We need a small integrated servo motor: a 40 mm brushless motor with holding brake, encoder and its own network drive, all in one unit. It's for a rental firm that hires out bench automation cells for labelling, dosing and pick-and-place. The cells travel by van, get set up in a hurry, get knocked and splashed, and come back with broken sockets. Their bench should be able to fit a new set of sockets in ten minutes without disturbing the motor. Plan on 2,500 a year at a mid-market price: cost matters, but not more than coming back working.

It's 100 W on 48 V: 0.32 N m at 3000 rpm all day in up to 40 °C, and 0.96 N m for up to three seconds. With the power off the brake must hold that 0.96, because some axes hang. The shaft sees 120 N sideways at the middle of its key and 60 N pushing in. It must know its angle within the turn at switch-on, to half a degree. Dust and splashes to IP54. The flange bolts to the bottom of a well in an aluminium bracket, 45 mm square and 50 mm deep, with four M3 screws on a 45 mm circle put in from the motor side. The bracket has a 30 mm pilot bore, 3 mm deep. Their couplings take an 8 h6 shaft, 25 mm long, with a 3 x 3 x 12 key. Past the well there's room for 100 x 90 mm, which needn't be centred on the shaft. Keep the whole thing under 200 mm long with shaft and sockets, and under 1.1 kg.

Their cables are M12: T-coded for 48 V plus 24 V for the logic (male on our side), eight-pole A-coded for signals and two separate stop inputs, and two D-coded for EtherCAT in and out. We turn, mill, grind, wind and assemble here, and have regular suppliers for forging, all sorts of casting, sheet metal, gears, moulding, extrusion, stamping, sintering, rubber, plating, paint and circuit boards.

## Design

**1. What the loads ask**

- Power is 0.32 N m x 314 rad/s = 100 W.
- The worst holding case is 0.96 N m with no current.
- For knocks I take a 200 N side push on the rear plate.

**2. A slim motor in the well, a wide box behind it**

The well allows only 45 mm square for the first 50 mm. That rules out a drive along the motor's whole flank, and the 54.5 mm of motor behind the well is shorter than the 61 mm side of the control board.

A 40 mm column all the way back is the other choice. At the 200 mm limit, the shaft (25), motor (104.5) and sockets (17) leave 53.5 mm. The control board alone is 80 x 61 mm, or four cards of 35 x 35. With the power stage that makes about six cards, under 9 mm apart, with no good wall for cooling.

So the motor stands on a box of 89 x 78 mm. The box's middle lies 13.5 mm to one side of the shaft, which leaves room beside the motor for leads and cooling. The motor is 40.3 mm at its widest, and nothing wider begins until 58 mm behind the flange. Its corners are relieved for the heads of the mounting screws.

**3. Direct drive, twelve teeth and ten poles**

A gearbox would add play and a wearing part, and 0.32 N m doesn't need one. At a gap radius of 9.3 mm and 35 mm of core, rated torque is a shear of 17 kPa, which sintered NdFeB arcs can give. One coil per tooth keeps the end turns short.

- I estimate 0.092 N m/A, to be tested. Rated current is then 3.5 A and peak 10.4 A.
- A phase has 4 coils x 19 turns x 86 mm = 6.5 m of 0.56 mm wire, or 0.465 ohm. Loss is 3 x 3.5² x 0.465 = 17 W cold.
- That is 14 A/mm², so the aluminium bracket is part of the cooling.
- A three-second peak heats 44 g of copper by about 27 K from cold and 36 K when hot. The drive therefore allows it only below 110 °C.

**4. Front bearing fixed, rear bearing floating**

A 608 sits close behind the flange and a 696 sits 90 mm further back. The 120 N acts 24.5 mm outside the 608, which carries 153 N; the 696 carries 33 N.

With 60 N axial, the 608's equivalent load is about 200 N against a 3.3 kN rating: 4,500 million turns, or 25,000 h at 3000 rpm. Shoulders and two retaining rings hold it both ways, with shims to take up play. The 696 floats on a wave washer.

The C45 shaft sees 58 MPa in bending at the front bearing, and as much in the retaining ring's groove. A notch factor of 3 makes that 174 MPa, against about 300 MPa for toughened C45 in reversed bending.

**5. A spring-applied brake between rotor and rear bearing**

Behind the rear bearing, the brake would push the encoder's magnet some 25 mm further out on an unsupported shaft end, where it runs less true. A permanent-magnet brake is shorter but releases only within a band of current. Springs are simpler to drive.

- Four springs of 45 N press an armature on a disc that rubs at its rim only, at 10.85 mm mean radius. Two faces at a friction of 0.4 hold 2 x 0.4 x 180 x 0.01085 = 1.56 N m, and 1.56 / 0.96 = 1.6 times what may hang over someone's hands.
- The disc is a moulded friction lining, which needs its own tool. Phenolic laminate routed from ground sheet would save that tool, but at a friction of 0.28 it would hold 1.09 N m, only 1.14 times the load.
- Spacers and armature are ground to ±0.01 and the disc to ±0.02, so the air gap is 0.11 to 0.19 mm.
- The coil starts on 48 V for 50 ms, then holds on a mean of 14 V, about 3 W.

**6. Angle from the shaft's end**

A magnet magnetised across its diameter turns 2.2 mm from the encoder board, on the axis. It gives an absolute angle with no disc to keep clean. Its hub is brass, so it doesn't short the field.

**7. Leads outside the motor, under a cowl**

The brake fills its 33.1 mm cup. The flat walls beside it are under 3.5 mm, so a 1.6 mm phase lead through one would leave less than 1 mm of metal on each side. The lobes by the corners are thicker, but each lead would have to be fed through a long, narrow bore as the housings close. The leads therefore leave sideways and run down under a cast cowl into the box. The cowl is slotted from its foot and goes over leads that already have their plugs on.

**8. Two drive boards, with the transistors under the fins**

Six transistors of about 0.15 W each press through a soft pad on a finned sink beside the motor. The fins stand only 3.2 mm above the deck, out of harm's way. The control board carries the ports, the network and the two stop channels: one cuts the gate drivers' supply, the other blocks their signals.

**9. Sockets that come off as one**

Ports, rear plate and control board are one unit, joined to the power board by a 2 x 18 stacking connector. Two guide pins steer it before the contacts meet. No lead ties the plate. The price is that one broken port means changing the whole unit, and repairing it later at the soldering bench.

**10. Keeping water out**

Foam gaskets are squeezed from 1 to 0.65 mm, down to metal stops, so the screws can't crush them. The shaft has a lip seal, each port an O-ring, and the motor's three spigots are set in sealant.

**Making, at 2,500 a year**

- Drive housing, both shields, cowl: die-cast A380, with draft; joint faces, seats, holes and the cowl's slot are machined afterwards.
- Stator frame, brake housing, heat sink: sawn 6063 extrusion. The frame's keyway takes two clocking dowels and the stator's lug.
- Laminations: progressive dies, 175,000 of each kind a year.
- End insulators, encoder carrier: moulded PPS, for the heat.
- Brake disc: moulded friction lining; its hexagon is routed and its faces are ground afterwards.
- Shaft, hubs, brake body: turned. Brake plate and armature: laser-cut and ground.
- Rear plate: laser-cut 5052, with its holes milled in one set-up to match the board.
- Gaskets and pad: steel-rule dies.
- Bought: bearings, magnets, winding wire, brake coil, ports, connectors, screws.

**Assembly and service**

1. Stack, line, wind and varnish the stator; glue it into its frame.
2. Build and balance the rotor. Press the front bearing on by its inner ring.
3. Build the brake into the rear shield.
4. Slide on frame and brake housing. Power the brake so that its disc can centre on the hub, add the rear shield and draw up two tie screws.
5. Press on the rear bearing by its inner ring; add wave washer, magnet, carrier and encoder board.
6. Fit the cowl, then lower motor and cowl into the box with the plugs hanging through the floor.
7. Fit sink and power board, push in three plugs, close the rear plate.

To change the sockets, undo four M3 screws and pull the plate straight off.

**Check against the brief**

- Size: met, 89 x 78 x 177 mm with shaft and ports, of 100 x 90 x 200. Well: met, 40.3 mm wide for 58 mm, in 45 mm square by 50 deep. The box stands behind the mounting screws, so they need an angled hex key.
- Flange, pilot, shaft, key and M12 ports: met, with four 3.5 mm holes on a 45 mm circle, 30 h7 x 2.8 in a bore 3 deep, 8 h6 x 25, 3 x 3 x 12, and one T-, one A- and two D-coded.
- Mass: about 0.9 kg by estimate; to be weighed.
- 0.32 N m continuous at 40 °C: to be tested, and only on a metal bracket.
- 0.96 N m for 3 s: to be tested; not available above 110 °C in the winding. The all-day test must therefore show the winding settling below that; if it doesn't, the core must grow longer, at some cost in mass and in the 23 mm of length still free.
- Brake holding 0.96 N m: 1.56 by calculation, 1.6 times the load; friction to be tested.
- Shaft loads: met by calculation, 25,000 h at the front bearing and 174 of about 300 MPa in the shaft.
- Angle to half a degree: a 14-bit sensor steps by 0.022°; magnet centring to be tested.
- IP54, stop channels and ten-minute change: to be tested.
- Knocks: 200 N on the rear plate puts about 690 N on the more loaded M2.5 tie screw, against a proof load near 1,970 N. Preload isn't in that sum: the tightening torque must be set to keep the joints shut and the screw under proof. Drop test needed.
- Price: not costed.

Weak spots:

- The braked shaft rocks about 1.5° through the play of hexagon and armature guides.
- The brake coil is sized for a gap of 0.2 mm, so a brake built at 0.19 has almost no wear allowance. It is for holding, not for regular stopping, yet both stop inputs and every trip drop it, perhaps on a turning shaft. Spacers must be picked for a smaller gap, or the coil made stronger.
- The braking resistor takes 56²/20 = 157 W at once, but only about 4 W on average. A load that drives the motor for long needs a supply that takes energy back. Hanging axes do so on the way down: the buyer must be asked about supply and duty, or the resistor must grow.

Open points:

- Brake disc: holds up release until the friction of the moulded lining is measured.
- Brake wear and braking energy: both unsettled, and needed before release.
- Core length: a longer core is not yet in the model that follows, and holds up release only if the winding runs too hot in the all-day test.

design.py (build123d, millimetres) builds the pieces and their assembly, and ends with product, the parts list, where each made piece names the folder of its shop programs. Part 1 of 2:

FILE: design.py
"""Integrated brushless servo motor: 40 mm frame, 100 W, 48 V, with holding brake, encoder and EtherCAT drive."""

import functools
import math

from build123d import *


def lean(height, angle):
    return height * math.tan(math.radians(angle))


def polar(radius, angle):
    return radius * math.cos(math.radians(angle)), radius * math.sin(math.radians(angle))


def circle_of(diameter, count, start=0):
    return [polar(diameter / 2, start + 360 * k / count) for k in range(count)]


# ---- Screws: thread -> pitch, clearance hole (ISO 273)
PITCH = {2: 0.4, 2.5: 0.45, 3: 0.5, 12: 1}
CLEAR = {2: 2.2, 2.5: 2.7, 3: 3.4}
LEAD_IN = 0.3
DOWEL_PLAY, DOWEL_RUN_OUT = 0.1, 1  # in the hole that slides onto a dowel; how far a blind hole goes on past it
GASKET, GASKET_FITTED, STOP_PLAY = 1, 0.65, 0.15  # closed-cell foam, squeezed 35% when the screws draw onto metal stops

# ---- Lengths along the shaft
PORT_LENGTH, PLATE_T = 17, 3
FRONT_L, FRAME_L, BRAKE_HOUSING_L = 17.5, 44, 17
REAR_L = 26
SHAFT_OUT = 25
FLANGE_Z = 152
FRAME_Z = FLANGE_Z - FRONT_L - FRAME_L
BRAKE_HOUSING_Z = FRAME_Z - BRAKE_HOUSING_L
MOTOR_Z = BRAKE_HOUSING_Z - REAR_L
PLATE_TOP = PORT_LENGTH + PLATE_T
RIM_Z = PLATE_TOP + GASKET_FITTED

# ---- Section of the motor
SQUARE, RELIEF, RELIEF_R, LOBE_R = 40, 12.8, 3, 1.5
SHIELD_DRAFT, CORE_DRAFT = 0.6, 2.5
ROOT_R = 0.8  # at the root of cast and moulded walls
REGISTER_D, REGISTER_PLAY, SPIGOT_L, REGISTER_DEPTH = 36, 0.05, 2, 2.5
SPIGOT_D = REGISTER_D - REGISTER_PLAY
TIE_AT = [(10.3, -17), (-10.3, 17)]
TIE_M, TIE_L, TIE_GROOVE = 2.5, 80, 3
# One dowel clocks each of the three joints; the frame's keyway takes two of them, and the stator's lug
CLOCK_R, CLOCK_ANGLE, CLOCK_D, CLOCK_L, FRAME_KEYWAY = 20, -30, 2, 6, 2.15
CLOCK_AT = polar(CLOCK_R, CLOCK_ANGLE)

# ---- Front shield: servo flange 40, pilot 30 h7, holes on a 45 circle
EAR_T, EAR_R, FLANGE_DRAFT, FLANGE_EDGE = 5, 3.5, 1.5, 0.3
PILOT_D, PILOT_H = 30, 2.8
MOUNT_PCD, MOUNT_D = 45, 3.5
POCKET_R, POCKET_MOUTH, POCKET_DEPTH = 2.9, 7.4, 3.5
SEAL_D, SEAL_W, LIP_D = 16, 4, 15  # the shaft's ring, spread, passes the lip
SEAL_PRESS, SEAL_GRIP = 0.2, 0.4  # as sold, over the bore and under the shaft
FRONT_BEARING = (8, 22, 7)  # 608
FRONT_BEARING_DEPTH, SHOULDER_D, SHOULDER_RELIEF = 3.5, 19, 1.3
BORE_RING = (23, 1.1, 1, -2.5, -4.2)  # DIN 472 for 22: groove diameter, groove width, thickness, band, lugs
SHIM_T, BORE_SHIM, SHAFT_SHIM = 0.3, (16, 21.95), (8.05, 14)  # DIN 988, picked so that each ring bears on the far flank of its groove
RING_GROOVE_AT = FRONT_BEARING_DEPTH + FRONT_BEARING[2] + SHIM_T + BORE_RING[2] - BORE_RING[1]
BOSS_D, BOSS_END, CAVITY_D, CAVITY_END = 27, 13.5, 34.1, 5

# ---- Stator, 12 teeth
LAM_T, LAM_COUNT, TEETH = 0.5, 70, 12
STACK_L = LAM_T * LAM_COUNT
STACK_DROP = 3  # from the frame's front face
STACK_Z = FRAME_Z + FRAME_L - STACK_DROP - STACK_L
GLUE_PLAY = 0.04
STATOR_D, STATOR_BORE = REGISTER_D - GLUE_PLAY, 19
TOOTH_W, SLOT_IN, SLOT_OUT, SLOT_OPENING, SLOT_R = 2.6, 10.4, 15.8, 1.6, 0.4  # the winding needle passes the opening
FRAME_VOID, LUG_W, LUG_H = 35, 2, 0.9
LINER_T, INSULATOR_T, INSULATOR_H, INSULATOR_D, INSULATOR_BORE = 0.2, 1, 4.5, 33.1, 19.1
COIL_IN, COIL_OUT, COIL_GAP = 10.6, 15, 0.1
RING_D, RING_BORE, RING_T = 33.4, 20, 1  # phase ring
RING_Z = STACK_Z - INSULATOR_H - RING_T
TAIL_R, TAIL_ANGLE, PHASE_PAD_R, PHASE_ANGLES = 14.6, 7.5, 12, (157.5, 180, 202.5)
WIRE_D, TAIL_HOLE, PHASE_HOLE = 0.56, 0.8, 1.5  # 19 turns a coil
THERMISTOR_ANGLE, THERMISTOR_PAD_ANGLES, THERMISTOR_HOLE = 143, (125, 133), 0.7
TAILS = [[polar(TAIL_R, 360 * k / TEETH + side * TAIL_ANGLE) for side in (-1, 1)] for k in range(TEETH)]
PHASE_PADS = [polar(PHASE_PAD_R, angle) for angle in PHASE_ANGLES]
THERMISTOR_PADS = [polar(PHASE_PAD_R, angle) for angle in THERMISTOR_PAD_ANGLES]

# ---- Rotor, 10 poles
POLES, CORE_D, CORE_BORE, RIB_W, RIB_H = 10, 14.4, 10, 0.8, 0.5
TONGUE_W, TONGUE_H = 1.9, 0.6
MAGNET_D, MAGNET_ARC, WRAP_T, BALANCE_T = 17.9, 28, 0.15, 1.5

BRAKE_D, BRAKE_L, BRAKE_BORE, BRAKE_PLAY = 33, 15, 7.6, 0.1
COIL_GROOVE_D, COIL_GROOVE_W, COIL_GROOVE_DEPTH = 22, 3, 10.5  # the iron between its root and the bearing's relief carries all the flux
LEAD_GROOVE_W, LEAD_GROOVE_DEPTH = 4, 2.5  # along the whole body: the coil's leads lie in it while the body slides into its cup
BACK_RELIEF_D, BACK_RELIEF_DEPTH = 16, 1.5  # the rear bearing has 1.2 to float in
BRAKE_PCD, SPRING_PCD, SPRING_POCKET, SPRING_DEPTH = 28.6, 13, 4.2, 11
SPRING_D, SPRING_WIRE, SPRING_COILS, SPRING_FREE = 4, 0.8, 9, 14.4
BRAKE_M, BRAKE_THREAD, BRAKE_MOUNT_ANGLE, BRAKE_POST_ANGLE = 2, 5.5, 30, 90
AIR_GAP, ARMATURE_T, DISC_T, BRAKE_PLATE_T = 0.15, 2.8, 5, 1.8
ARMATURE_D, ARMATURE_BORE, BRAKE_PLATE_BORE, DISC_D = 32.3, 8, 15, 24.4
DISC_RECESS_D, DISC_RECESS_DEPTH, DISC_LEAD = 19, 0.2, 0.5  # only the rim rubs
SPACER_D, GUIDE_W, HEAD_NOTCH_W = 3.5, 3.6, 4.7
SPACER_L = AIR_GAP + ARMATURE_T + DISC_T
GROUND_BAND, DISC_BAND = 0.01, 0.02  # plus or minus on spacer and armature, and on the disc: these three set the air gap
BRAKE_MOUNTS, BRAKE_POSTS = circle_of(BRAKE_PCD, 3, BRAKE_MOUNT_ANGLE), circle_of(BRAKE_PCD, 3, BRAKE_POST_ANGLE)
SPRINGS = circle_of(SPRING_PCD, 4, 45)
HUB_AF, HUB_D, HUB_BORE, HUB_L, HUB_PLAY, HUB_CORNER_R = 12, 13.2, 7.5, 7, 0.05, 1.1
HUB_NOSE = 1.2  # with the disc's lead-in it catches a disc that lies 1.1 off centre; the spacers allow 0.7
HUB_KEY, HUB_KEY_DEPTH, HUB_WAY_DEPTH, HUB_LIFT = (2, 6), 1.2, 1, 0.7  # DIN 6885 A; the hub stands clear of the armature by its lift
BRAKE_HOUSING_BORE, BRAKE_HOUSING_VOID = 34, 33
PHASE_EXIT_Z, PHASE_EXIT_D, BRAKE_EXIT_Z, BRAKE_EXIT_D = 84.5, 7.8, 63.5, 3.8
BUSH_WALL, BUSH_PRESS, PHASE_BUSH_L, BRAKE_BUSH_L = 0.5, 0.2, 3.5, 7.5

# ---- Rear shield and encoder
RECESS_D, RECESS_DEPTH, WEB_T = 30, 3.5, 6
CUP_D = BRAKE_D + BRAKE_PLAY
WEB_Z = MOTOR_Z + RECESS_DEPTH
BRAKE_Z = WEB_Z + WEB_T
ARMATURE_Z = BRAKE_Z + BRAKE_L + AIR_GAP
DISC_Z = ARMATURE_Z + ARMATURE_T
HUB_Z = DISC_Z + HUB_LIFT
REAR_BEARING, WAVE_H = (6, 15, 5), 1.3  # 696 and the room of its wave spring
WAVE_WASHER, WAVES, WAVE_INTO = (12.2, 14.8, 0.15), 3, 0.3  # bore, outside, thickness
REAR_BEARING_Z = WEB_Z + WAVE_H
MOTOR_SCREWS, MOTOR_M, MOTOR_THREAD = [(x, y) for x in (-16, 16) for y in (-8.5, 8.5)], 2.5, 6
TIE_THREAD = 6
CARRIER_D, CARRIER_H, CARRIER_WALL, CARRIER_BORE, CARRIER_BOSS = 29.8, 10, 1.6, 11, 4.6
CARRIER_FLATS, CARRIER_BLEND = 28.4, 5  # the gate stands on one flat, 0.8 clear of the recess
ENCODER_SCREWS, ENCODER_M = [(-12, 0), (12, 0)], 2
BOARD_T, ENCODER_D = 1.6, 29.9
ENCODER_Z = WEB_Z - CARRIER_H - BOARD_T
SENSOR_MAGNET, MAGNET_HUB_D, MAGNET_HUB_L, SENSOR_GAP = (6, 2.5), 9, 7.5, 2.2  # gap to the board
MAGNET_HUB_Z = ENCODER_Z + BOARD_T + SENSOR_GAP

# ---- Shaft: 8 h6 with a key to DIN 6885 A
SHAFT_D, KEY, KEY_DEPTH, KEY_SETBACK, KEY_ANGLE = 8, (3, 12), 1.8, 1.5, 50
COLLAR_D, WAIST_D, TAIL_D, STUB_D = 12, 8.5, 7, 5
BEARING_FIT, KEY_FIT = 0.005, 0.02  # seats k5, keyways P9
SHAFT_RING = (7.6, 0.9, 0.8, 1.5, 3.2)  # DIN 471 for 8: groove diameter, groove width, thickness, band, lugs
CORE_WAY = (2, 0.7)  # width and depth of the keyway under the core
SHAFT_Z = MAGNET_HUB_Z + SENSOR_MAGNET[1] + 0.5
SHAFT_L = FLANGE_Z + SHAFT_OUT - SHAFT_Z
SHAFT_STEPS = [  # from the rear end: diameter, and how far up it reaches
    (STUB_D - GLUE_PLAY, MAGNET_HUB_Z + MAGNET_HUB_L - SHAFT_Z),
    (REAR_BEARING[0] + BEARING_FIT, REAR_BEARING_Z + REAR_BEARING[2] - SHAFT_Z),
    (TAIL_D, HUB_Z - 0.5 - SHAFT_Z),
    (HUB_BORE - GLUE_PLAY, HUB_Z + HUB_L - SHAFT_Z),
    (WAIST_D, STACK_Z - BALANCE_T - 1 - SHAFT_Z),
    (CORE_BORE - GLUE_PLAY, STACK_Z + STACK_L + BALANCE_T - SHAFT_Z),
    (COLLAR_D, FLANGE_Z - FRONT_BEARING_DEPTH - FRONT_BEARING[2] - SHAFT_Z),
    (SHAFT_D, SHAFT_L),
]
SHAFT_GROOVE_AT = FLANGE_Z - FRONT_BEARING_DEPTH + SHIM_T + SHAFT_RING[2] - SHAFT_RING[1] - SHAFT_Z
CORE_WAY_SPAN = (SHAFT_STEPS[4][1] - 1, STACK_Z + STACK_L - SHAFT_Z)
KEY_AT, HUB_KEY_AT = SHAFT_L - KEY_SETBACK - KEY[1] / 2, HUB_Z + HUB_L / 2 - SHAFT_Z
KEYWAYS = [(KEY, SHAFT_D / 2 - KEY_DEPTH, KEY_AT), (HUB_KEY, HUB_BORE / 2 - HUB_KEY_DEPTH, HUB_KEY_AT)]  # key, radius of the floor, middle

# ---- Drive housing
BOX_LEFT, BOX_RIGHT, BOX_W, BOX_R, BOX_DRAFT, WALL = -58, 31, 78, 4.5, 1.5, 2.5
LOW_DECK_Z, HIGH_DECK_Z, KNEE_Z = 51, 56, 43.5
STEP_X, STEP_R, DECK_R, HIGH_DECK_LEFT, LOW_DECK_RIGHT = -21, 3, 2.8, -56, 25.5
FLUTE_IN, FLUTE_R, FLUTE_DEPTH, FLUTE_START = 5.3, 0.7, 0.45, 1.8
SEAT_GAP, SEAT_EDGE_R, STEP_ROOT_R = 0.4, 0.8, 1.5
SEAT_STOP_W, COWL_STOP_L, PLATE_STOP_D, SINK_POCKET = 3.8, 2.2, 4.6, (18, 50, 3)
SEAT_Z, PAD_Z = MOTOR_Z - GASKET_FITTED, 44.4  # the two faces of the floor
WINDOW_X, WINDOW_W, WINDOW_L, WINDOW_R = -42, 12.6, 47, 1
ENCODER_HOLE, LEAD_SLOT_X, LEAD_SLOT = 31, -27.9, (7, 20)  # the motor's plugs pass the slot
CORNER_IN, CORNER_BOSS_D, PLATE_M, PLATE_THREAD = 4.8, 7.4, 3, 8
CORNERS = [(x, y * (BOX_W / 2 - CORNER_IN)) for x in (BOX_LEFT + CORNER_IN, BOX_RIGHT - CORNER_IN) for y in (-1, 1)]
SINK_FIX_X, SINK_FIX = -40, (10, 54)  # middle and spacing of the heat sink's screws, which leave a tap's chuck 7 to the corner posts
SINK_SCREWS = [(SINK_FIX_X + i * SINK_FIX[0] / 2, j * SINK_FIX[1] / 2) for i in (-1, 1) for j in (-1, 1)]
SINK_M, SINK_BOSS_D, SINK_THREAD = 2.5, 5.4, 5
SINK_DOWELS, SINK_DOWEL_D, SINK_DOWEL_L, SINK_DOWEL_IN = [(SINK_FIX_X, y) for y in (-27.3, 27.3)], 2.5, 12, 4.5  # they locate heat sink and power board
# Two guide pins in the rear plate are home to their full diameter before the stacking connector meets
GUIDES, GUIDE_BOSS_D, GUIDE_MOUTH = [(-22, y * (BOX_W / 2 - CORNER_IN)) for y in (-1, 1)], 6, 0.6
GUIDE_D, GUIDE_L, GUIDE_NOSE = 3, 14, (1, 2.5)  # the nose: diameter of its tip, length
GUIDE_HOLE, GUIDE_DEPTH = GUIDE_D + DOWEL_PLAY, GUIDE_L - PLATE_T

# ---- Cowl
COWL_LEFT, COWL_RIGHT, COWL_W, COWL_H, COWL_DRAFT, COWL_R = -33.6, -22.2, 48, 46, 1, 1.2
COWL_WAIST, COWL_WAIST_R, COWL_KNEE, COWL_TOP_LEFT = (-33.1, 22), 60, (-31.6, 39.3), -27
WING_ROOT, WING_TIP, WING_IN, WING_H, WING_R = -21.5, (-14.3, 21.3), 16.8, (21.5, 14.5), 0.8
COWL_WALL, COWL_SCREWS, COWL_M, COWL_THREAD = 2, [(-19.5, -19.9), (-19.5, 19.9)], 2.5, 6
COWL_SEAL_T, COWL_SEAL_W, COWL_SEAL_H = 4, 22, 45  # squeezed 38% at the foot, 25% at the top
# Cowl and seal are slotted from the foot up to the phase leads' bush, so that they go over leads that have their plugs on
SEAL_LIP = 2  # the seal stands into the cowl's slot and keeps the leads off its edges
COWL_SLOT_TOP, SEAL_SLOT_W = PHASE_EXIT_Z - MOTOR_Z, PHASE_EXIT_D + BUSH_PRESS - 2 * BUSH_WALL
COWL_SLOT_W = SEAL_SLOT_W + 2 * SEAL_LIP

# ---- Heat sink
FINS, FIN_T, FIN_PITCH, FIN_L, FIN_TOP = 4, 1, 3, 44, 59.2
SINK_W, SINK_L, SINK_T, PEDESTAL_H = 20, 60, 2.7, 6
SINK_Z = PAD_Z - SINK_T
SINK_HOLES, SINK_DOWEL_HOLES = ([(x - WINDOW_X, y) for x, y in points] for points in (SINK_SCREWS, SINK_DOWELS))
FINS_W = (FINS - 1) * FIN_PITCH + FIN_T

# ---- Rear plate and ports, M12 x 1 to IEC 61076-2
PLATE_INSET = 0.6
PLATE_GASKET_W = 3.2
POWER_AT, IO_AT, BUS_AT = (-8.5, -21), (16.5, -21), [(-8.5, 21), (16.5, 21)]
PORTS = [POWER_AT, IO_AT, *BUS_AT]
PORT_M, PORT_HOLE, PORT_FLAT = 12, 12.2, 5.4  # the flat clocks each port
PORT_FLANGE, PORT_NUT, PORT_SEAL = (17, 2.5), (15, 2.5), (13, 1)
PLUG_SHELL, SOCKET_SHELL, SOCKET_FLATS, SOCKET_SHORT = 10.8, 15, 13.4, 1.5
# Contacts: circle, diameter, angles from the coding key. The A-coded port of IEC 61076-2-101 has its eighth in the centre
PORT_PINS = {"power": (5.6, 1.5, (-45, 45, 135, 225)), "io": (5.5, 0.8, (-33, 33, 90, 135, 180, 225, 270)), "bus": (5, 1, (-45, 45, 135, 225))}
PORT_KEY_ANGLE, PORT_KEY = 90, (3.3, 1.5)  # where the key begins from the axis, and its width; one for all codings
LAMPS, LAMP_D, LAMP_L, LAMP_HEAD = [(4 + 6 * (k - 1.5), 9) for k in range(4)], 3, 6.7, (3.8, 0.6)  # link out, run, fault, link in, each link lamp by its port
STANDOFFS, STANDOFF_D, STANDOFF_L, STANDOFF_THREAD = [(-44, -26.5), (-44, 26.5), (22, -7.5), (22, 7.5)], 4.2, 8, 6
KNURL_PRESS, LAMP_PRESS = 0.09, 0.03  # over the knurl of a press-in part and the ribs of a light pipe
EARTH_AT, EARTH_NUT_L, EARTH_THREAD = (-35, 0), 6.5, 5.5

# ---- Control board and power board
CONTROL_X, POWER_X, BOARD_W, BOARD_R = (-54, 26), (-54, -17), 61, 4
CONTROL_Z = PORT_LENGTH + STANDOFF_L
HEADER_X, HEADER_ROWS, HEADER_PITCH, HEADER_PIN, HEADER_H, STRIP_H = -50.5, 18, 2.54, 0.64, 2.5, 8.5
HEADER_HOLE, BOARD_HOLE = 1, 3.2
HEADER_PINS = [((column - 0.5) * HEADER_PITCH, ((HEADER_ROWS - 1) / 2 - row) * HEADER_PITCH) for row in range(HEADER_ROWS) for column in (0, 1)]
PORT_KINDS = ["power", "io", "bus", "bus"]
PIN_PLAY, BOARD_SPACER, BOARD_SPACER_D, SPACER_HOLE = 0.3, 2, 5, 3.7
POWER_TOP = SINK_Z - BOARD_SPACER
POWER_Z = POWER_TOP - BOARD_T  # the halves of the stacking connector stay 0.5 apart, which takes up the tolerances
LEAD_NOTCH = (-31, 12, 2)  # where it ends, its width, its radius
FEEDBACK_TAB = (-1, -17)  # the corner of the tab that carries the encoder's socket and the gates' supply
FET, FET_X, FET_PITCH, THERMAL_PAD = (6, 5, 1), -42, 7, (8, 43, 1.5)
FETS = [(FET_X, (k - 2.5) * FET_PITCH) for k in range(6)]
# Side-entry sockets: middle of the body, width, length along the lead, height, and how far the plug stands out
MOTOR_SOCKET, BRAKE_SOCKET = ((-24.5, 22), 12.6, 9.9, 5.6, 7.5), ((-25, -22.5), 11.9, 6, 5.5, 2)
ENCODER_SOCKET, FEEDBACK_SOCKET = ((-3, 8), 10.8, 4.2, 4.2, 3), ((-12, -24.5), 10.8, 4.2, 4.2, 3)
MOTOR_CLIP_SPAN, MOTOR_CLIP_D = 10.3, 2.4
# What each lead carries, as they lie side by side from -x to +x at both of their ends
ENCODER_LEADS, ENCODER_PITCH = ["MOSI", "ENC_MISO", "ENC_CLK", "ENC_CS", "GND", "+3V3"], 1.25
BRAKE_LEADS, BRAKE_PITCH = ["WINDING", "GND", "BRAKE_HIGH", "BRAKE_LOW"], 2
PHASE_LEADS, PHASE_PITCH = ["W", "V", "U"], 3
PHASE_BEND, PHASE_DROP_Y, BRAKE_DROP_Y, SLACK_Z = 5, 8.5, -4.7, 30.5

LABEL, LABEL_R, LABEL_DROP = (23, 25.5, 0.1), 1.8, 5.8

UP = (Align.CENTER, Align.CENTER, Align.MIN)
DOWN = (Align.CENTER, Align.CENTER, Align.MAX)


def at_height(points, z):
    return [(x, y, z) for x, y in points]


def half_section(points):
    """Sketch of (diameter, z) points, to be revolved about z; a third number rounds that corner."""
    with BuildSketch(Plane.XZ) as section:
        with BuildLine():
            Polyline(*[(d / 2, z) for d, z, *_ in points], close=True)
        make_face()
        for d, z, radius in (point for point in points if len(point) == 3):
            fillet(section.vertices().sort_by_distance((d / 2, z, 0))[0], radius)
    return section.sketch


def drafted(outline, z0, z1, angle):
    """The outline at z0, carried to z1; it shrinks on the way by a positive angle."""
    with BuildPart() as prism:
        extrude(Pos(0, 0, z0) * outline, abs(z1 - z0), dir=(0, 0, math.copysign(1, z1 - z0)))
        sides = prism.faces().filter_by(lambda face: abs(face.normal_at().Z) < 0.5)
        draft(sides, Plane((0, 0, z0), z_dir=(0, 0, z1 - z0)), angle)
    return prism.part


def tapped_hole(thread, depth):
    """A blind tapped hole that goes down from z = 0; the drill runs on for three pitches."""
    core, drilled = thread - PITCH[thread], depth + 3 * PITCH[thread]
    with BuildPart() as hole:
        revolve(half_section([(0, 0), (thread, 0), (thread, -depth), (core, -depth), (core, -drilled), (0, -drilled - lean(core / 2, 20))]), Axis.Z)
    return hole.part


def dowel_hole(d, depth, mouth=0.0):
    """A blind hole for a dowel that goes in by depth, down from z = 0; mouth is its lead-in."""
    end = -depth - DOWEL_RUN_OUT
    with BuildPart() as hole:
        revolve(half_section([(0, 0), (d, 0), (d, end), (0, end - lean(d / 2, 20))]), Axis.Z)
        if mouth:
            Cone(d / 2, d / 2 + mouth, mouth, align=DOWN)
    return hole.part


def from_below(points, z):
    return [Location((x, y, z), (180, 0, 0)) for x, y in points]


def spigot_section(z, way):
    """A spigot that stands on the face at z, with its lead-in."""
    end = z + way * SPIGOT_L
    return half_section([(0, z), (SPIGOT_D, z), (SPIGOT_D, end - way * LEAD_IN), (SPIGOT_D - 2 * LEAD_IN, end), (0, end)])


def motor_outline(grow=0.0):
    """The square with its four corners relieved for the mounting screws."""
    with BuildSketch() as outline:
        Rectangle(SQUARE + 2 * grow, SQUARE + 2 * grow)
        with GridLocations(2 * (RELIEF + grow) + SQUARE, 2 * (RELIEF + grow) + SQUARE, 2, 2):
            RectangleRounded(SQUARE, SQUARE, max(RELIEF_R - grow, 1.5), mode=Mode.SUBTRACT)
        fillet(outline.vertices().filter_by(lambda v: max(abs(v.X), abs(v.Y)) > SQUARE / 2 + grow - 0.01), LOBE_R + grow)
    return outline.sketch


# ================================================================ Motor housings
def screw_pocket_outline():
    x, y = TIE_AT[0]
    with BuildSketch() as outline:
        with Locations((x, y)):
            Circle(POCKET_R)
        flare = math.degrees(math.atan2(POCKET_MOUTH / 2 - POCKET_R, SQUARE / 2 + y))
        dx, dy = polar(POCKET_R, flare)
        out = dx + lean(2 * POCKET_R, flare)
        Polygon((x - dx, y + dy), (x - out, y + dy - 2 * POCKET_R), (x + out, y + dy - 2 * POCKET_R), (x + dx, y + dy), align=None)
    return outline.sketch


def front_shield_skin(stock=0.0):
    """z = 0 is the flange face; the die parts under the ears."""
    across = SQUARE + 2 * lean(FRONT_L - EAR_T, SHIELD_DRAFT)
    with BuildPart() as skin:
        add(drafted(flange_outline(across), -EAR_T, stock, FLANGE_DRAFT))
        chamfer(skin.faces().sort_by(Axis.Z)[-1].edges(), FLANGE_EDGE + stock)
        add(drafted(motor_outline((across - SQUARE) / 2), -EAR_T, -FRONT_L - stock, SHIELD_DRAFT))
        with PolarLocations(0, len(TIE_AT)):
            add(drafted(screw_pocket_outline(), -POCKET_DEPTH, 1, -CORE_DRAFT), mode=Mode.SUBTRACT)
    return skin.part


def flange_outline(across):
    with BuildSketch() as outline:
        RectangleRounded(across, across, EAR_R)
    return outline.sketch


def front_cavity(start):
    """The cored room round the bearing boss, as (diameter, z) from the height start upward."""
    mouth = -FRONT_L - SPIGOT_L
    return [
        (CAVITY_D + 2 * lean(mouth - start, CORE_DRAFT), start),
        (CAVITY_D - 2 * lean(-CAVITY_END - mouth, CORE_DRAFT), -CAVITY_END, ROOT_R),
        (BOSS_D + 2 * lean(BOSS_END - CAVITY_END, CORE_DRAFT), -CAVITY_END, ROOT_R),
        (BOSS_D, -BOSS_END),
    ]


def make_front_shield():
    bore, seat, seal = FRONT_BEARING[1], -FRONT_BEARING_DEPTH, PILOT_H - SEAL_W
    groove, mouth = -RING_GROOVE_AT, -FRONT_L - SPIGOT_L
    with BuildPart() as shield:
        add(front_shield_skin())
        revolve(half_section([(0, 0), (PILOT_D, 0), (PILOT_D, PILOT_H - LEAD_IN), (PILOT_D - 2 * LEAD_IN, PILOT_H), (0, PILOT_H)]), Axis.Z)
        revolve(spigot_section(-FRONT_L, -1), Axis.Z)
        inside = [
            (0, mouth), *front_cavity(mouth),
            (bore + 2 * LEAD_IN, -BOSS_END), (bore, -BOSS_END + LEAD_IN),
            (bore, groove - BORE_RING[1]), (BORE_RING[0], groove - BORE_RING[1]), (BORE_RING[0], groove), (bore, groove),
            (bore, seat), (SHOULDER_D, seat), (SHOULDER_D, seat + SHOULDER_RELIEF), (LIP_D, seat + SHOULDER_RELIEF),
            (LIP_D, seal), (SEAL_D, seal), (SEAL_D, PILOT_H - LEAD_IN), (SEAL_D + 2 * LEAD_IN, PILOT_H), (0, PILOT_H),
        ]
        revolve(half_section(inside), Axis.Z, mode=Mode.SUBTRACT)
        with Locations(*circle_of(MOUNT_PCD, 4, 45)):
            Hole(MOUNT_D / 2, EAR_T + 1)
        with Locations(*TIE_AT):
            Hole(CLEAR[TIE_M] / 2)
        with Locations(*from_below([CLOCK_AT], -FRONT_L)):
            add(dowel_hole(CLOCK_D, CLOCK_L / 2), mode=Mode.SUBTRACT)
    return shield.part


def frame_void():
    """The extrusion's void, with a groove for each tie screw and the keyway."""
    with BuildSketch() as void:
        Circle(FRAME_VOID / 2)
        for x, y in TIE_AT:
            SlotCenterPoint((x / 2, y / 2), (x, y), TIE_GROOVE)
        SlotCenterPoint(polar(CLOCK_R / 2, CLOCK_ANGLE), polar(CLOCK_R + 2 * DOWEL_PLAY, CLOCK_ANGLE), FRAME_KEYWAY)
    return void.sketch


def make_frame():
    seat = FRAME_L - STACK_DROP - STACK_L
    with BuildPart() as frame:
        with BuildSketch():
            add(motor_outline())
            add(frame_void(), mode=Mode.SUBTRACT)
        extrude(amount=FRAME_L)
        inside = [
            (0, 0), (REGISTER_D + 2 * LEAD_IN, 0), (REGISTER_D, LEAD_IN), (REGISTER_D, REGISTER_DEPTH), (0, REGISTER_DEPTH),
        ]
        revolve(half_section(inside), Axis.Z, mode=Mode.SUBTRACT)
        inside = [(0, seat), (REGISTER_D, seat), (REGISTER_D, FRAME_L - LEAD_IN), (REGISTER_D + 2 * LEAD_IN, FRAME_L), (0, FRAME_L)]
        revolve(half_section(inside), Axis.Z, mode=Mode.SUBTRACT)
    return frame.part


def lead_exit(z, inner=0.0):
    """The plane from which a hole runs out through the side under the cowl."""
    return Plane((-inner, 0, z), z_dir=(-1, 0, 0))


def make_brake_housing():
    with BuildPart() as housing:
        extrude(motor_outline(), BRAKE_HOUSING_L)
        revolve(spigot_section(BRAKE_HOUSING_L, 1), Axis.Z)
        top = BRAKE_HOUSING_L + SPIGOT_L
        inside = [
            (0, 0), (REGISTER_D + 2 * LEAD_IN, 0), (REGISTER_D, LEAD_IN), (REGISTER_D, REGISTER_DEPTH),
            (BRAKE_HOUSING_BORE, REGISTER_DEPTH), (BRAKE_HOUSING_BORE, top), (0, top),
        ]
        revolve(half_section(inside), Axis.Z, mode=Mode.SUBTRACT)
        with Locations(*TIE_AT):
            Hole(CLEAR[TIE_M] / 2)
        with Locations((*CLOCK_AT, BRAKE_HOUSING_L)):
            add(dowel_hole(CLOCK_D, CLOCK_L / 2), mode=Mode.SUBTRACT)
        with Locations(*from_below([CLOCK_AT], 0)):
            add(dowel_hole(CLOCK_D + DOWEL_PLAY, CLOCK_L / 2, LEAD_IN), mode=Mode.SUBTRACT)
        with BuildSketch(lead_exit(PHASE_EXIT_Z - BRAKE_HOUSING_Z)):
            Circle(PHASE_EXIT_D / 2)
        extrude(amount=SQUARE, mode=Mode.SUBTRACT)
    return housing.part


def make_rear_shield():
    """z = 0 is the rear face; the die parts at the front one."""
    floor, top, bore = RECESS_DEPTH + WEB_T, REAR_L + SPIGOT_L, REAR_BEARING[1]
    with BuildPart() as shield:
        add(drafted(motor_outline(), REAR_L, 0, SHIELD_DRAFT))
        revolve(spigot_section(REAR_L, 1), Axis.Z)
        inside = [
            (0, 0), (RECESS_D + 2 * LEAD_IN, 0), (RECESS_D, LEAD_IN), (RECESS_D, RECESS_DEPTH),
            (bore + 2 * LEAD_IN, RECESS_DEPTH), (bore, RECESS_DEPTH + LEAD_IN), (bore, floor),
            (CUP_D, floor), (CUP_D, top - LEAD_IN), (CUP_D + 2 * LEAD_IN, top), (0, top),
        ]
        revolve(half_section(inside), Axis.Z, mode=Mode.SUBTRACT)
        with Locations(*at_height(TIE_AT, REAR_L)):
            add(tapped_hole(TIE_M, TIE_THREAD), mode=Mode.SUBTRACT)
        with Locations((*CLOCK_AT, REAR_L)):
            add(dowel_hole(CLOCK_D, CLOCK_L / 2), mode=Mode.SUBTRACT)
        with Locations(*from_below(MOTOR_SCREWS, 0)):
            add(tapped_hole(MOTOR_M, MOTOR_THREAD), mode=Mode.SUBTRACT)
        with Locations(*at_height(BRAKE_MOUNTS + ENCODER_SCREWS, floor)):
            add(tapped_hole(BRAKE_M, WEB_T + 2 * PITCH[BRAKE_M]), mode=Mode.SUBTRACT)
        with BuildSketch(lead_exit(BRAKE_EXIT_Z - MOTOR_Z)):
            Circle(BRAKE_EXIT_D / 2)
        extrude(amount=SQUARE, mode=Mode.SUBTRACT)
    return shield.part


def make_label():
    with BuildPart() as label:
        with BuildSketch():
            RectangleRounded(LABEL[0], LABEL[1], LABEL_R)
        extrude(amount=LABEL[2])
    return label.part


# ================================================================ Stator
@functools.cache
def slot_outline(inset=0.0, opening=True):
    """One slot, between the teeth at 0 and 30 degrees."""
    pitch, flank = 360 / TEETH, TOOTH_W / 2 + inset
    with BuildSketch() as slot:
        Circle(SLOT_OUT - inset)
        Circle(SLOT_IN + inset, mode=Mode.SUBTRACT)
        apex = flank / math.sin(math.radians(pitch / 2))
        x, y = polar(apex, pitch / 2)
        dx, dy = polar(STATOR_D, pitch)
        Polygon((x, y), (x + STATOR_D, y), (x + dx, y + dy), align=None, mode=Mode.INTERSECT)
        fillet(slot.vertices(), SLOT_R - inset)
        if opening:
            with Locations(Location(polar(STATOR_BORE / 2 + 0.5, pitch / 2), pitch / 2)):
                Rectangle(2, SLOT_OPENING)
    return slot.sketch


def toothed_ring(outside, bore):
    with BuildSketch() as ring:
        Circle(outside / 2)
        Circle(bore / 2, mode=Mode.SUBTRACT)
        with PolarLocations(0, TEETH):
            add(slot_outline(), mode=Mode.SUBTRACT)
    return ring.sketch


def make_stator_lamination():
    with BuildPart() as lamination:
        with BuildSketch():
            add(toothed_ring(STATOR_D, STATOR_BORE))
            with PolarLocations(STATOR_D / 2, 1, CLOCK_ANGLE):  # the lug lines up the stack, and takes its torque in the frame's keyway
                RectangleRounded(2 * LUG_H, LUG_W, 0.3)
        extrude(amount=LAM_T)
    return lamination.part


def make_insulator():
    """A star that covers the ends of the teeth, with an inner and an outer wall to keep the coils."""
    with BuildPart() as insulator:
        extrude(toothed_ring(INSULATOR_D, INSULATOR_BORE), INSULATOR_H)
        revolve(half_section([(2 * SLOT_IN, INSULATOR_T), (2 * SLOT_OUT, INSULATOR_T), (2 * SLOT_OUT + 0.1, INSULATOR_H), (2 * SLOT_IN - 0.1, INSULATOR_H)]), Axis.Z, mode=Mode.SUBTRACT)
    return insulator.part


def make_slot_liner():
    with BuildPart() as liner:
        with BuildSketch():
            add(slot_outline(0, False))
            add(slot_outline(LINER_T), mode=Mode.SUBTRACT)
        extrude(amount=STACK_L + 2 * INSULATOR_T)
    return liner.part


def make_coil():
    """Round the tooth that points along x; z = 0 is the middle of the stack."""
    width, length = TOOTH_W + 2 * LINER_T, STACK_L + 2 * INSULATOR_T
    with BuildPart() as coil:
        for x in (COIL_IN, COIL_OUT):
            build = lean(x, 180 / TEETH) - COIL_GAP - width / 2
            with BuildSketch(Plane.YZ.offset(x)):
                RectangleRounded(width + 2 * build, length + 2 * build, build)
        loft(ruled=True)
        with BuildSketch(Plane.YZ):
            Rectangle(width, length)
        extrude(amount=STATOR_D, mode=Mode.SUBTRACT)
        with Locations(*at_height(TAILS[0], -length / 2)):
            Cylinder(WIRE_D / 2, INSULATOR_H - INSULATOR_T + RING_T + 0.6, align=DOWN)
    return coil.part


def make_phase_ring():
    with BuildPart() as board:
        with BuildSketch():
            Circle(RING_D / 2)
            Circle(RING_BORE / 2, mode=Mode.SUBTRACT)
            with Locations(*[point for pair in TAILS for point in pair]):
                Circle(TAIL_HOLE / 2, mode=Mode.SUBTRACT)
            with Locations(*PHASE_PADS):
                Circle(PHASE_HOLE / 2, mode=Mode.SUBTRACT)
            with Locations(*THERMISTOR_PADS):
                Circle(THERMISTOR_HOLE / 2, mode=Mode.SUBTRACT)
        extrude(amount=RING_T)
    return board.part


# ================================================================ Rotor
def shaft_section():
    """(diameter, z) from the rear end to the tip; each step up has its lead-in."""
    points, start, before = [], 0, 0
    for d, end in SHAFT_STEPS:
        lead = LEAD_IN if d - before > 4 * LEAD_IN else 0.1
        points += [(d - 2 * lead, start), (d, start + lead), (d, end)] if d > before else [(d, start), (d, end - LEAD_IN), (d - 2 * LEAD_IN, end)]
        start, before = end, d
    return points


def make_shaft():
    with BuildPart() as shaft:
        revolve(half_section([(0, 0), *shaft_section(), (0, SHAFT_L)]), Axis.Z)
        low, high = SHAFT_GROOVE_AT, SHAFT_GROOVE_AT + SHAFT_RING[1]
        with Locations((0, 0, low)):
            Cylinder((FRONT_BEARING[0] + BEARING_FIT) / 2, low - SHAFT_STEPS[-2][1], align=DOWN)
        revolve(half_section([(SHAFT_RING[0], low), (COLLAR_D, low), (COLLAR_D, high), (SHAFT_RING[0], high)]), Axis.Z, mode=Mode.SUBTRACT)
        for (width, length), floor, middle in KEYWAYS:
            with BuildSketch(Plane.YZ.offset(floor)):
                with Locations((0, middle)):
                    SlotCenterToCenter(length - width, width - KEY_FIT, rotation=90)
            extrude(amount=width, mode=Mode.SUBTRACT)
        with BuildSketch(Plane.YZ.offset(CORE_BORE / 2 - CORE_WAY[1])):
            SlotCenterPoint((0, sum(CORE_WAY_SPAN) / 2), (0, CORE_WAY_SPAN[1]), CORE_WAY[0])
        extrude(amount=COLLAR_D, mode=Mode.SUBTRACT)
    return shaft.part


def make_key(width, length):
    with BuildPart() as key:
        with BuildSketch(Plane.YZ):
            SlotOverall(length, width, rotation=90)
        extrude(amount=width)
    return key.part


def rotor_outline():
    with BuildSketch() as outline:
        Circle(CORE_D / 2)
        with PolarLocations(CORE_D / 2, POLES, 180 / POLES):
            RectangleRounded(2 * RIB_H, RIB_W, 0.25)
        Circle(CORE_BORE / 2, mode=Mode.SUBTRACT)
        with Locations((CORE_BORE / 2, 0)):
            RectangleRounded(2 * TONGUE_H, TONGUE_W, 0.25)
    return outline.sketch


def make_rotor_lamination():
    with BuildPart() as lamination:
        extrude(rotor_outline(), LAM_T)
    return lamination.part


def make_magnet():
    with BuildPart() as magnet:
        section = half_section([(CORE_D + GLUE_PLAY, 0), (MAGNET_D, 0), (MAGNET_D, STACK_L), (CORE_D + GLUE_PLAY, STACK_L)])
        revolve(section.rotate(Axis.Z, -MAGNET_ARC / 2), Axis.Z, MAGNET_ARC)
    return magnet.part


def make_sleeve(bore, outside, length):
    with BuildPart() as sleeve:
        Cylinder(outside / 2, length, align=UP)
        Hole(bore / 2)
    return sleeve.part


def make_balance_ring():
    return make_sleeve(CORE_BORE, MAGNET_D, BALANCE_T)


def make_magnet_hub():
    pocket, depth = SENSOR_MAGNET[0] + GLUE_PLAY, SENSOR_MAGNET[1]
    with BuildPart() as hub:
        section = [
            (pocket + 2 * LEAD_IN, 0), (MAGNET_HUB_D - 2 * LEAD_IN, 0), (MAGNET_HUB_D, LEAD_IN), (MAGNET_HUB_D, MAGNET_HUB_L),
            (STUB_D + 2 * LEAD_IN, MAGNET_HUB_L), (STUB_D, MAGNET_HUB_L - LEAD_IN), (STUB_D, depth), (pocket, depth), (pocket, LEAD_IN),
        ]
        revolve(half_section(section), Axis.Z)
    return hub.part


# ================================================================ Brake
def make_brake_body():
    with BuildPart() as body:
        Cylinder(BRAKE_D / 2, BRAKE_L, align=UP)
        chamfer(body.edges().filter_by(GeomType.CIRCLE), LEAD_IN)
        Hole(BRAKE_BORE / 2)
        Cylinder(BACK_RELIEF_D / 2, BACK_RELIEF_DEPTH, align=UP, mode=Mode.SUBTRACT)
        with BuildSketch(Plane.XY.offset(BRAKE_L)):
            Circle((COIL_GROOVE_D + COIL_GROOVE_W) / 2)
            Circle((COIL_GROOVE_D - COIL_GROOVE_W) / 2, mode=Mode.SUBTRACT)
        extrude(amount=-COIL_GROOVE_DEPTH, mode=Mode.SUBTRACT)
        with Locations(*at_height(SPRINGS, BRAKE_L)):
            Hole(SPRING_POCKET / 2, SPRING_DEPTH)
        with Locations(*BRAKE_MOUNTS):
            Hole(CLEAR[BRAKE_M] / 2)
        with Locations(*at_height(BRAKE_POSTS, BRAKE_L)):
            add(tapped_hole(BRAKE_M, BRAKE_THREAD), mode=Mode.SUBTRACT)
        with BuildSketch(lead_exit(BRAKE_EXIT_Z - BRAKE_Z, COIL_GROOVE_D / 2)):
            Circle(BRAKE_EXIT_D / 2)
        extrude(amount=BRAKE_D, mode=Mode.SUBTRACT)
        with Locations((-BRAKE_D / 2, 0)):
            Box(2 * LEAD_GROOVE_DEPTH, LEAD_GROOVE_W, BRAKE_L, align=UP, mode=Mode.SUBTRACT)
    return body.part


def notches(width, angle):
    with BuildSketch() as three:
        with PolarLocations(BRAKE_PCD / 2 + width, 3, angle):
            SlotCenterToCenter(2 * width, width)
    return three.sketch


def make_armature(stock=0.0):
    """Three notches run on the spacers; three clear the heads of the mounting screws."""
    with BuildPart() as armature:
        with BuildSketch():
            Circle(ARMATURE_D / 2)
            Circle(ARMATURE_BORE / 2, mode=Mode.SUBTRACT)
            add(notches(GUIDE_W - 2 * stock, BRAKE_POST_ANGLE), mode=Mode.SUBTRACT)
            add(notches(HEAD_NOTCH_W, BRAKE_MOUNT_ANGLE), mode=Mode.SUBTRACT)
        extrude(amount=ARMATURE_T)
    return armature.part


def make_brake_plate():
    with BuildPart() as plate:
        with BuildSketch():
            Circle(ARMATURE_D / 2)
            Circle(BRAKE_PLATE_BORE / 2, mode=Mode.SUBTRACT)
            add(notches(HEAD_NOTCH_W, BRAKE_MOUNT_ANGLE), mode=Mode.SUBTRACT)
        extrude(amount=BRAKE_PLATE_T)
        with Locations(*BRAKE_POSTS):
            Hole(CLEAR[BRAKE_M] / 2)
    return plate.part


def disc_hole():
    with BuildSketch() as hole:
        RegularPolygon((HUB_AF + HUB_PLAY) / 2, 6, major_radius=False)
        fillet(hole.vertices(), HUB_CORNER_R)
    return hole.sketch


def make_friction_disc():
    with BuildPart() as disc:
        with BuildSketch():
            Circle(DISC_D / 2)
            add(disc_hole(), mode=Mode.SUBTRACT)
        extrude(amount=DISC_T)
        with Locations((0, 0, 0), (0, 0, DISC_T)):
            Cylinder(DISC_RECESS_D / 2, 2 * DISC_RECESS_DEPTH, mode=Mode.SUBTRACT)
        chamfer(disc.faces().filter_by(Plane.XY).sort_by(Axis.Z)[-2].inner_wires()[0].edges(), DISC_LEAD)
    return disc.part


def make_brake_hub():
    with BuildPart() as hub:
        with BuildSketch():
            RegularPolygon(HUB_AF / 2, 6, major_radius=False)
        extrude(amount=HUB_L)
        lead = 2 * LEAD_IN
        section = [
            (HUB_BORE, 0), (HUB_D - 2 * HUB_NOSE, 0), (HUB_D, HUB_NOSE), (HUB_D, HUB_L - lead), (HUB_D - 2 * lead, HUB_L),
            (HUB_BORE + 2 * LEAD_IN, HUB_L), (HUB_BORE, HUB_L - LEAD_IN),
        ]
        revolve(half_section(section), Axis.Z, mode=Mode.INTERSECT)
        Box(HUB_BORE / 2 + HUB_WAY_DEPTH, HUB_KEY[0], HUB_L, align=(Align.MIN, Align.CENTER, Align.MIN), mode=Mode.SUBTRACT)
    return hub.part


# ================================================================ Encoder
def carrier_outline(inset=0.0):
    with BuildSketch() as outline:
        Circle(CARRIER_D / 2 - inset)
        Rectangle(CARRIER_D, CARRIER_FLATS - 2 * inset, mode=Mode.INTERSECT)
        fillet(outline.vertices().filter_by(lambda v: abs(v.Y) > CARRIER_BORE / 2), CARRIER_BLEND - inset)
    return outline.sketch


def make_encoder_carrier():
    """z = 0 lies on the rear shield, where it caps the bearing; the board lies on the rim. It fits either way round."""
    with BuildPart() as carrier:
        add(drafted(carrier_outline(), 0, CARRIER_H, SHIELD_DRAFT))
        add(drafted(carrier_outline(CARRIER_WALL), CARRIER_H, CARRIER_WALL, SHIELD_DRAFT), mode=Mode.SUBTRACT)
        fillet(carrier.faces().filter_by(Plane.XY).sort_by(Axis.Z)[1].edges(), ROOT_R)
        Hole(CARRIER_BORE / 2)
        with Locations(*ENCODER_SCREWS):
            Cone(CARRIER_BOSS / 2 + lean(CARRIER_H, SHIELD_DRAFT), CARRIER_BOSS / 2, CARRIER_H, align=UP)
            Cone(CLEAR[ENCODER_M] / 2, CLEAR[ENCODER_M] / 2 + lean(CARRIER_H, SHIELD_DRAFT), CARRIER_H, align=UP, mode=Mode.SUBTRACT)
    return carrier.part


def make_encoder_board():
    with BuildPart() as board:
        Cylinder(ENCODER_D / 2, BOARD_T, align=UP)
        with Locations(*ENCODER_SCREWS):
            Hole(CLEAR[ENCODER_M] / 2)
    return board.part


# ================================================================ Drive housing; z = 0 is its rim
def deck_block(side, radii, inset):
    """A side view (x, z) with its corners rounded, carried across the housing and drafted."""
    with BuildPart() as block:
        with BuildSketch(Plane.XZ) as view:
            Polygon(*side, align=None)
            for corner, radius in radii:
                fillet(view.vertices().sort_by_distance((*side[corner], 0))[0], radius)
        extrude(amount=BOX_W / 2 - inset, both=True)
        draft(block.faces().filter_by(Axis.Y), Plane.XY, BOX_DRAFT)
    return block.part

def housing_body(inset, start):
    """The high deck on the fin side and the low one round the motor; with an inset, the room inside."""
    low, high, knee = LOW_DECK_Z - RIM_Z - inset, HIGH_DECK_Z - RIM_Z - inset, KNEE_Z - RIM_Z - inset / 3
    left, right, step, overlap = BOX_LEFT + inset, BOX_RIGHT - inset, STEP_X - inset, STEP_X - 15
    side = [(left + lean(start, BOX_DRAFT), start), (step, start), (step - lean(high - start, BOX_DRAFT), high), (HIGH_DECK_LEFT + inset, high), (left + lean(knee, BOX_DRAFT), knee)]
    with BuildPart() as fin_side:
        add(deck_block(side, [(4, 30)], inset))
        upright = fin_side.edges().filter_by(lambda e: e.bounding_box().size.Z > 0.5)
        fillet(upright.filter_by(lambda e: e.center().X < overlap), BOX_R - inset)
        upright = fin_side.edges().filter_by(lambda e: e.bounding_box().size.Z > 0.5)
        fillet(upright.filter_by(lambda e: e.center().X > overlap), max(STEP_R - inset, 1.2))
        fillet(fin_side.faces().sort_by(Axis.Z)[-1].edges(), max(DECK_R - inset, 1))
    side = [(overlap, start), (right - lean(start, BOX_DRAFT), start), (right - lean(knee, BOX_DRAFT), knee), (LOW_DECK_RIGHT - inset / 2, low), (overlap, low)]
    with BuildPart() as body:
        add(deck_block(side, [(2, BOX_R + 0.5 - inset), (3, BOX_R + 0.5 - inset)], inset))
        fillet(body.edges().filter_by(lambda e: abs(e.center().Y) > 1 and e.center().Z > 1 and e.center().X > overlap + 1), BOX_R - inset)
        add(fin_side.part)
    return body.part


def seat_outline(grow):
    """Motor and cowl together, seen from above."""
    x, y = WING_TIP
    side = [(COWL_LEFT - grow, COWL_W / 2 + grow), (WING_ROOT + grow / 5, COWL_W / 2 + grow), (x + 3.5 + grow / 5, SQUARE / 2 + grow)]
    with BuildSketch() as outline:
        Polygon(*[(x, -y) for x, y in side], *side[::-1], align=None)
        fillet(outline.vertices().filter_by(lambda v: v.X < x), COWL_R + grow)
        add(motor_outline(grow))
    return outline.sketch


def window_outline(grow=0.0):
    with BuildSketch() as outline:
        with Locations((WINDOW_X, 0)):
            RectangleRounded(WINDOW_W + 2 * grow, WINDOW_L + 2 * grow, WINDOW_R + grow)
    return outline.sketch


def floor_holes():
    with BuildSketch() as holes:
        Circle(ENCODER_HOLE / 2)
        with Locations((LEAD_SLOT_X, 0)):
            RectangleRounded(*LEAD_SLOT, 2)
    return holes.sketch


def seat_stops(grow=0.0):
    """The lands round the screws, on which motor and cowl stand."""
    with BuildSketch() as stops:
        for x, y in MOTOR_SCREWS:
            SlotCenterPoint((0.9 * x, 0.9 * y), (x, y), SEAT_STOP_W + 2 * grow)
        for x, y in COWL_SCREWS:
            SlotCenterPoint((x - COWL_STOP_L / 2, y), (x, y), SEAT_STOP_W + 2 * grow)
    return stops.sketch


@functools.cache
def housing_skin(stock=0.0):
    """The outside, with all that the cover die forms: flutes, seat, stops, window and the holes in the floor."""
    pad, seat, top = PAD_Z - RIM_Z - stock, SEAT_Z - RIM_Z, HIGH_DECK_Z - RIM_Z + 1
    with BuildPart() as flute:
        revolve(flute_section(), Axis.Z)
    wall = BOX_W / 2 - lean(FLUTE_START, BOX_DRAFT) + FLUTE_R - FLUTE_DEPTH
    with BuildPart() as skin:
        add(housing_body(0, -GASKET_FITTED - stock))
        fillet(skin.edges().filter_by(Axis.Y).sort_by_distance((STEP_X, 0, LOW_DECK_Z - RIM_Z))[0], STEP_ROOT_R)
        with Locations(*[Location((x, side * wall, FLUTE_START), (side * SHIELD_DRAFT, 0, 0)) for x in (BOX_LEFT + FLUTE_IN, BOX_RIGHT - FLUTE_IN) for side in (-1, 1)]):
            add(flute.part, mode=Mode.SUBTRACT)
        add(drafted(seat_outline(SEAT_GAP), seat, top, -BOX_DRAFT), mode=Mode.SUBTRACT)
        fillet(skin.edges(Select.NEW), SEAT_EDGE_R)
        extrude(Pos(0, 0, seat) * seat_stops(), GASKET_FITTED)
        add(drafted(window_outline(), pad, top, -BOX_DRAFT), mode=Mode.SUBTRACT)
        for hole in floor_holes().faces():
            add(drafted(hole, pad, seat + GASKET_FITTED, -CORE_DRAFT), mode=Mode.SUBTRACT)
    return skin.part


def flute_section():
    with BuildSketch(Plane.XZ) as section:
        with Locations((0, HIGH_DECK_Z / 2)):
            SlotCenterToCenter(HIGH_DECK_Z, 2 * FLUTE_R, rotation=90)
        split(bisect_by=Plane.YZ)
    return section.sketch


@functools.cache
def housing_room(stock=0.0):
    """The inside, less the seat, the chimney round the fins and the screw bosses."""
    start, pad, top = -GASKET_FITTED - stock, PAD_Z - RIM_Z - stock, HIGH_DECK_Z - RIM_Z
    with BuildPart() as room:
        add(housing_body(WALL, start))
        add(drafted(seat_outline(WALL), pad, top, -BOX_DRAFT), mode=Mode.SUBTRACT)
        add(drafted(window_outline(WALL - SEAT_GAP), pad, top, -BOX_DRAFT), mode=Mode.SUBTRACT)
        with BuildSketch(mode=Mode.PRIVATE) as bosses:
            with Locations((SINK_FIX_X, 0)):
                RectangleRounded(*[spacing + SINK_BOSS_D for spacing in SINK_FIX], SINK_BOSS_D / 2)
        add(drafted(bosses.sketch, pad, top, -BOX_DRAFT), mode=Mode.SUBTRACT)
        for x, y in GUIDES:
            with BuildSketch(mode=Mode.PRIVATE) as post:
                SlotCenterPoint((x, y + math.copysign(CORNER_IN, y)), (x, y), GUIDE_BOSS_D)
            add(drafted(post.sketch, start, top, -SHIELD_DRAFT), mode=Mode.SUBTRACT)
        for x, y in CORNERS:
            with BuildSketch(mode=Mode.PRIVATE) as post:
                with Locations((x + math.copysign(CORNER_IN, x), y + math.copysign(CORNER_IN, y))):
                    RectangleRounded(CORNER_BOSS_D + 2 * CORNER_IN, CORNER_BOSS_D + 2 * CORNER_IN, CORNER_BOSS_D / 2)
            add(drafted(post.sketch, start, top, -SHIELD_DRAFT), mode=Mode.SUBTRACT)
    return room.part


def make_drive_housing():
    pad = PAD_Z - RIM_Z
    with BuildPart() as housing:
        add(housing_skin())
        add(housing_room(), mode=Mode.SUBTRACT)
        with BuildSketch():  # room for the plate's gasket, round four stops
            add(rim_outline(-1))
            with Locations(*CORNERS):
                Circle(PLATE_STOP_D / 2, mode=Mode.SUBTRACT)
        extrude(amount=-GASKET_FITTED, mode=Mode.SUBTRACT)
        with BuildSketch(Plane.XY.offset(pad)):  # and for the heat sink's
            with Locations((WINDOW_X, 0)):
                RectangleRounded(*SINK_POCKET)
        extrude(amount=GASKET_FITTED, mode=Mode.SUBTRACT)
        with Locations(*from_below(CORNERS, -GASKET_FITTED)):
            add(tapped_hole(PLATE_M, PLATE_THREAD), mode=Mode.SUBTRACT)
        with Locations(*from_below(SINK_SCREWS, pad)):
            add(tapped_hole(SINK_M, SINK_THREAD), mode=Mode.SUBTRACT)
        with Locations(*from_below(SINK_DOWELS, pad)):
            add(dowel_hole(SINK_DOWEL_D, SINK_DOWEL_IN, LEAD_IN), mode=Mode.SUBTRACT)
        with Locations(*from_below(GUIDES, 0)):
            add(dowel_hole(GUIDE_HOLE, GUIDE_DEPTH, GUIDE_MOUTH), mode=Mode.SUBTRACT)
        for points, thread in ((MOTOR_SCREWS, MOTOR_M), (COWL_SCREWS, COWL_M)):
            with Locations(*at_height(points, pad)):
                Cylinder(CLEAR[thread] / 2, MOTOR_Z - PAD_Z, align=UP, mode=Mode.SUBTRACT)
    return housing.part


# ================================================================ Cowl; z = 0 is its foot
def cowl_body(inset, start):
    angle = COWL_DRAFT + inset / 4
    (waist_x, waist_z), (knee_x, knee_z), top = COWL_WAIST, COWL_KNEE, COWL_H - 1.5 * inset
    waist = (waist_x + inset + lean(waist_z, inset / 4), waist_z)
    side = [
        (COWL_LEFT + inset + (waist[0] - COWL_LEFT - inset) * start / waist_z, start), (COWL_RIGHT - inset - lean(start, angle), start),
        (COWL_RIGHT - inset - lean(top, angle), top), (COWL_TOP_LEFT - inset / 10, top), (knee_x + inset, knee_z - inset / 3), waist,
    ]
    with BuildPart() as body:
        with BuildSketch(Plane.XZ) as view:
            Polygon(*side, align=None)
            fillet(view.vertices().sort_by_distance((*waist, 0))[0], COWL_WAIST_R)
        extrude(amount=COWL_W / 2 - inset, both=True)
        draft(body.faces().filter_by(Axis.Y), Plane.XY, angle)
        fillet(body.edges().filter_by(lambda e: e.center().Z > 1 and (e.center().Z > waist_z + 5 or abs(e.center().Y) > 1)), COWL_R - inset / 5)
    return body.part


def cowl_skin(stock=0.0):
    """The tower, and the two wings that reach into the motor's corners and take the screws."""
    (tip_x, tip_y), inside = WING_TIP, COWL_RIGHT - COWL_WALL - COWL_R
    with BuildSketch() as plan:
        Polygon((inside, WING_IN), (tip_x, WING_IN), (tip_x, tip_y), (WING_ROOT, COWL_W / 2), (inside, COWL_W / 2), align=None)
        fillet(plan.vertices().group_by(Axis.X)[-1], COWL_R)
    slope = (WING_H[0] - WING_H[1]) / (tip_x - WING_ROOT + 1)
    with BuildPart() as wing:
        add(drafted(plan.sketch, 0, COWL_H, COWL_DRAFT))
        if stock:
            add(drafted(plan.sketch, 0, -stock, -COWL_DRAFT))
        split(bisect_by=Plane((tip_x, 0, WING_H[1]), z_dir=(-slope, 0, -1)))
        fillet(wing.faces().filter_by(GeomType.PLANE).sort_by(Axis.Z)[-1].edges().filter_by(lambda e: e.center().X > inside + 1), WING_R)
    with BuildPart() as skin:
        add(cowl_body(0, -stock))
        add([wing.part, wing.part.mirror(Plane.XZ)])
    return skin.part


def make_cowl():
    with BuildPart() as cowl:
        add(cowl_skin())
        add(cowl_body(COWL_WALL, 0), mode=Mode.SUBTRACT)
        with Locations(*from_below(COWL_SCREWS, 0)):
            add(tapped_hole(COWL_M, COWL_THREAD), mode=Mode.SUBTRACT)
        with BuildSketch(Plane.YZ.offset(COWL_RIGHT)):
            SlotCenterPoint((0, 0), (0, COWL_SLOT_TOP), COWL_SLOT_W)
        extrude(amount=-2 * COWL_WALL, mode=Mode.SUBTRACT)
    return cowl.part


def make_cowl_seal():
    with BuildPart() as seal:
        with BuildSketch():
            with Locations((0, COWL_SEAL_H / 2)):
                RectangleRounded(COWL_SEAL_W, COWL_SEAL_H, 2)
            SlotCenterPoint((0, 0), (0, COWL_SLOT_TOP), SEAL_SLOT_W, mode=Mode.SUBTRACT)
        extrude(amount=COWL_SEAL_T)
    return seal.part


def make_motor_gasket():
    with BuildPart() as gasket:
        with BuildSketch():
            add(seat_outline(0.1))
            add(floor_holes(), mode=Mode.SUBTRACT)
            add(seat_stops(STOP_PLAY), mode=Mode.SUBTRACT)
        extrude(amount=GASKET)
    return gasket.part


# ================================================================ Heat sink; its origin is the middle of its underside
def sink_section():
    with BuildSketch() as section:
        Rectangle(SINK_W, SINK_T, align=(Align.CENTER, Align.MIN))
        Rectangle(FINS_W, SINK_T + PEDESTAL_H, align=(Align.CENTER, Align.MIN))
        with GridLocations(FIN_PITCH, 0, FINS, 1):
            Rectangle(FIN_T, FIN_TOP - SINK_Z, align=(Align.CENTER, Align.MIN))
    return section.sketch


def make_heat_sink():
    with BuildPart() as sink:
        extrude(Plane.XZ * sink_section(), SINK_L / 2, both=True)
        with Locations((0, 0, SINK_T)), GridLocations(0, FIN_L + SINK_L, 1, 2):
            Box(SINK_W, SINK_L, FIN_TOP - SINK_Z, align=UP, mode=Mode.SUBTRACT)
        with Locations(*SINK_HOLES):
            Hole(CLEAR[SINK_M] / 2)
        with Locations(*SINK_DOWEL_HOLES):
            Hole((SINK_DOWEL_D + DOWEL_PLAY) / 2)
    return sink.part


def make_sink_gasket():
    with BuildPart() as gasket:
        with BuildSketch():
            RectangleRounded(*SINK_POCKET)
            offset(amount=-STOP_PLAY)
            RectangleRounded(WINDOW_W - 2 * STOP_PLAY, WINDOW_L - 2 * STOP_PLAY, WINDOW_R, mode=Mode.SUBTRACT)
        extrude(amount=GASKET)
    return gasket.part


def make_thermal_pad():
    with BuildPart() as pad:
        with BuildSketch():
            RectangleRounded(THERMAL_PAD[0], THERMAL_PAD[1], 1)
        extrude(amount=THERMAL_PAD[2])
    return pad.part
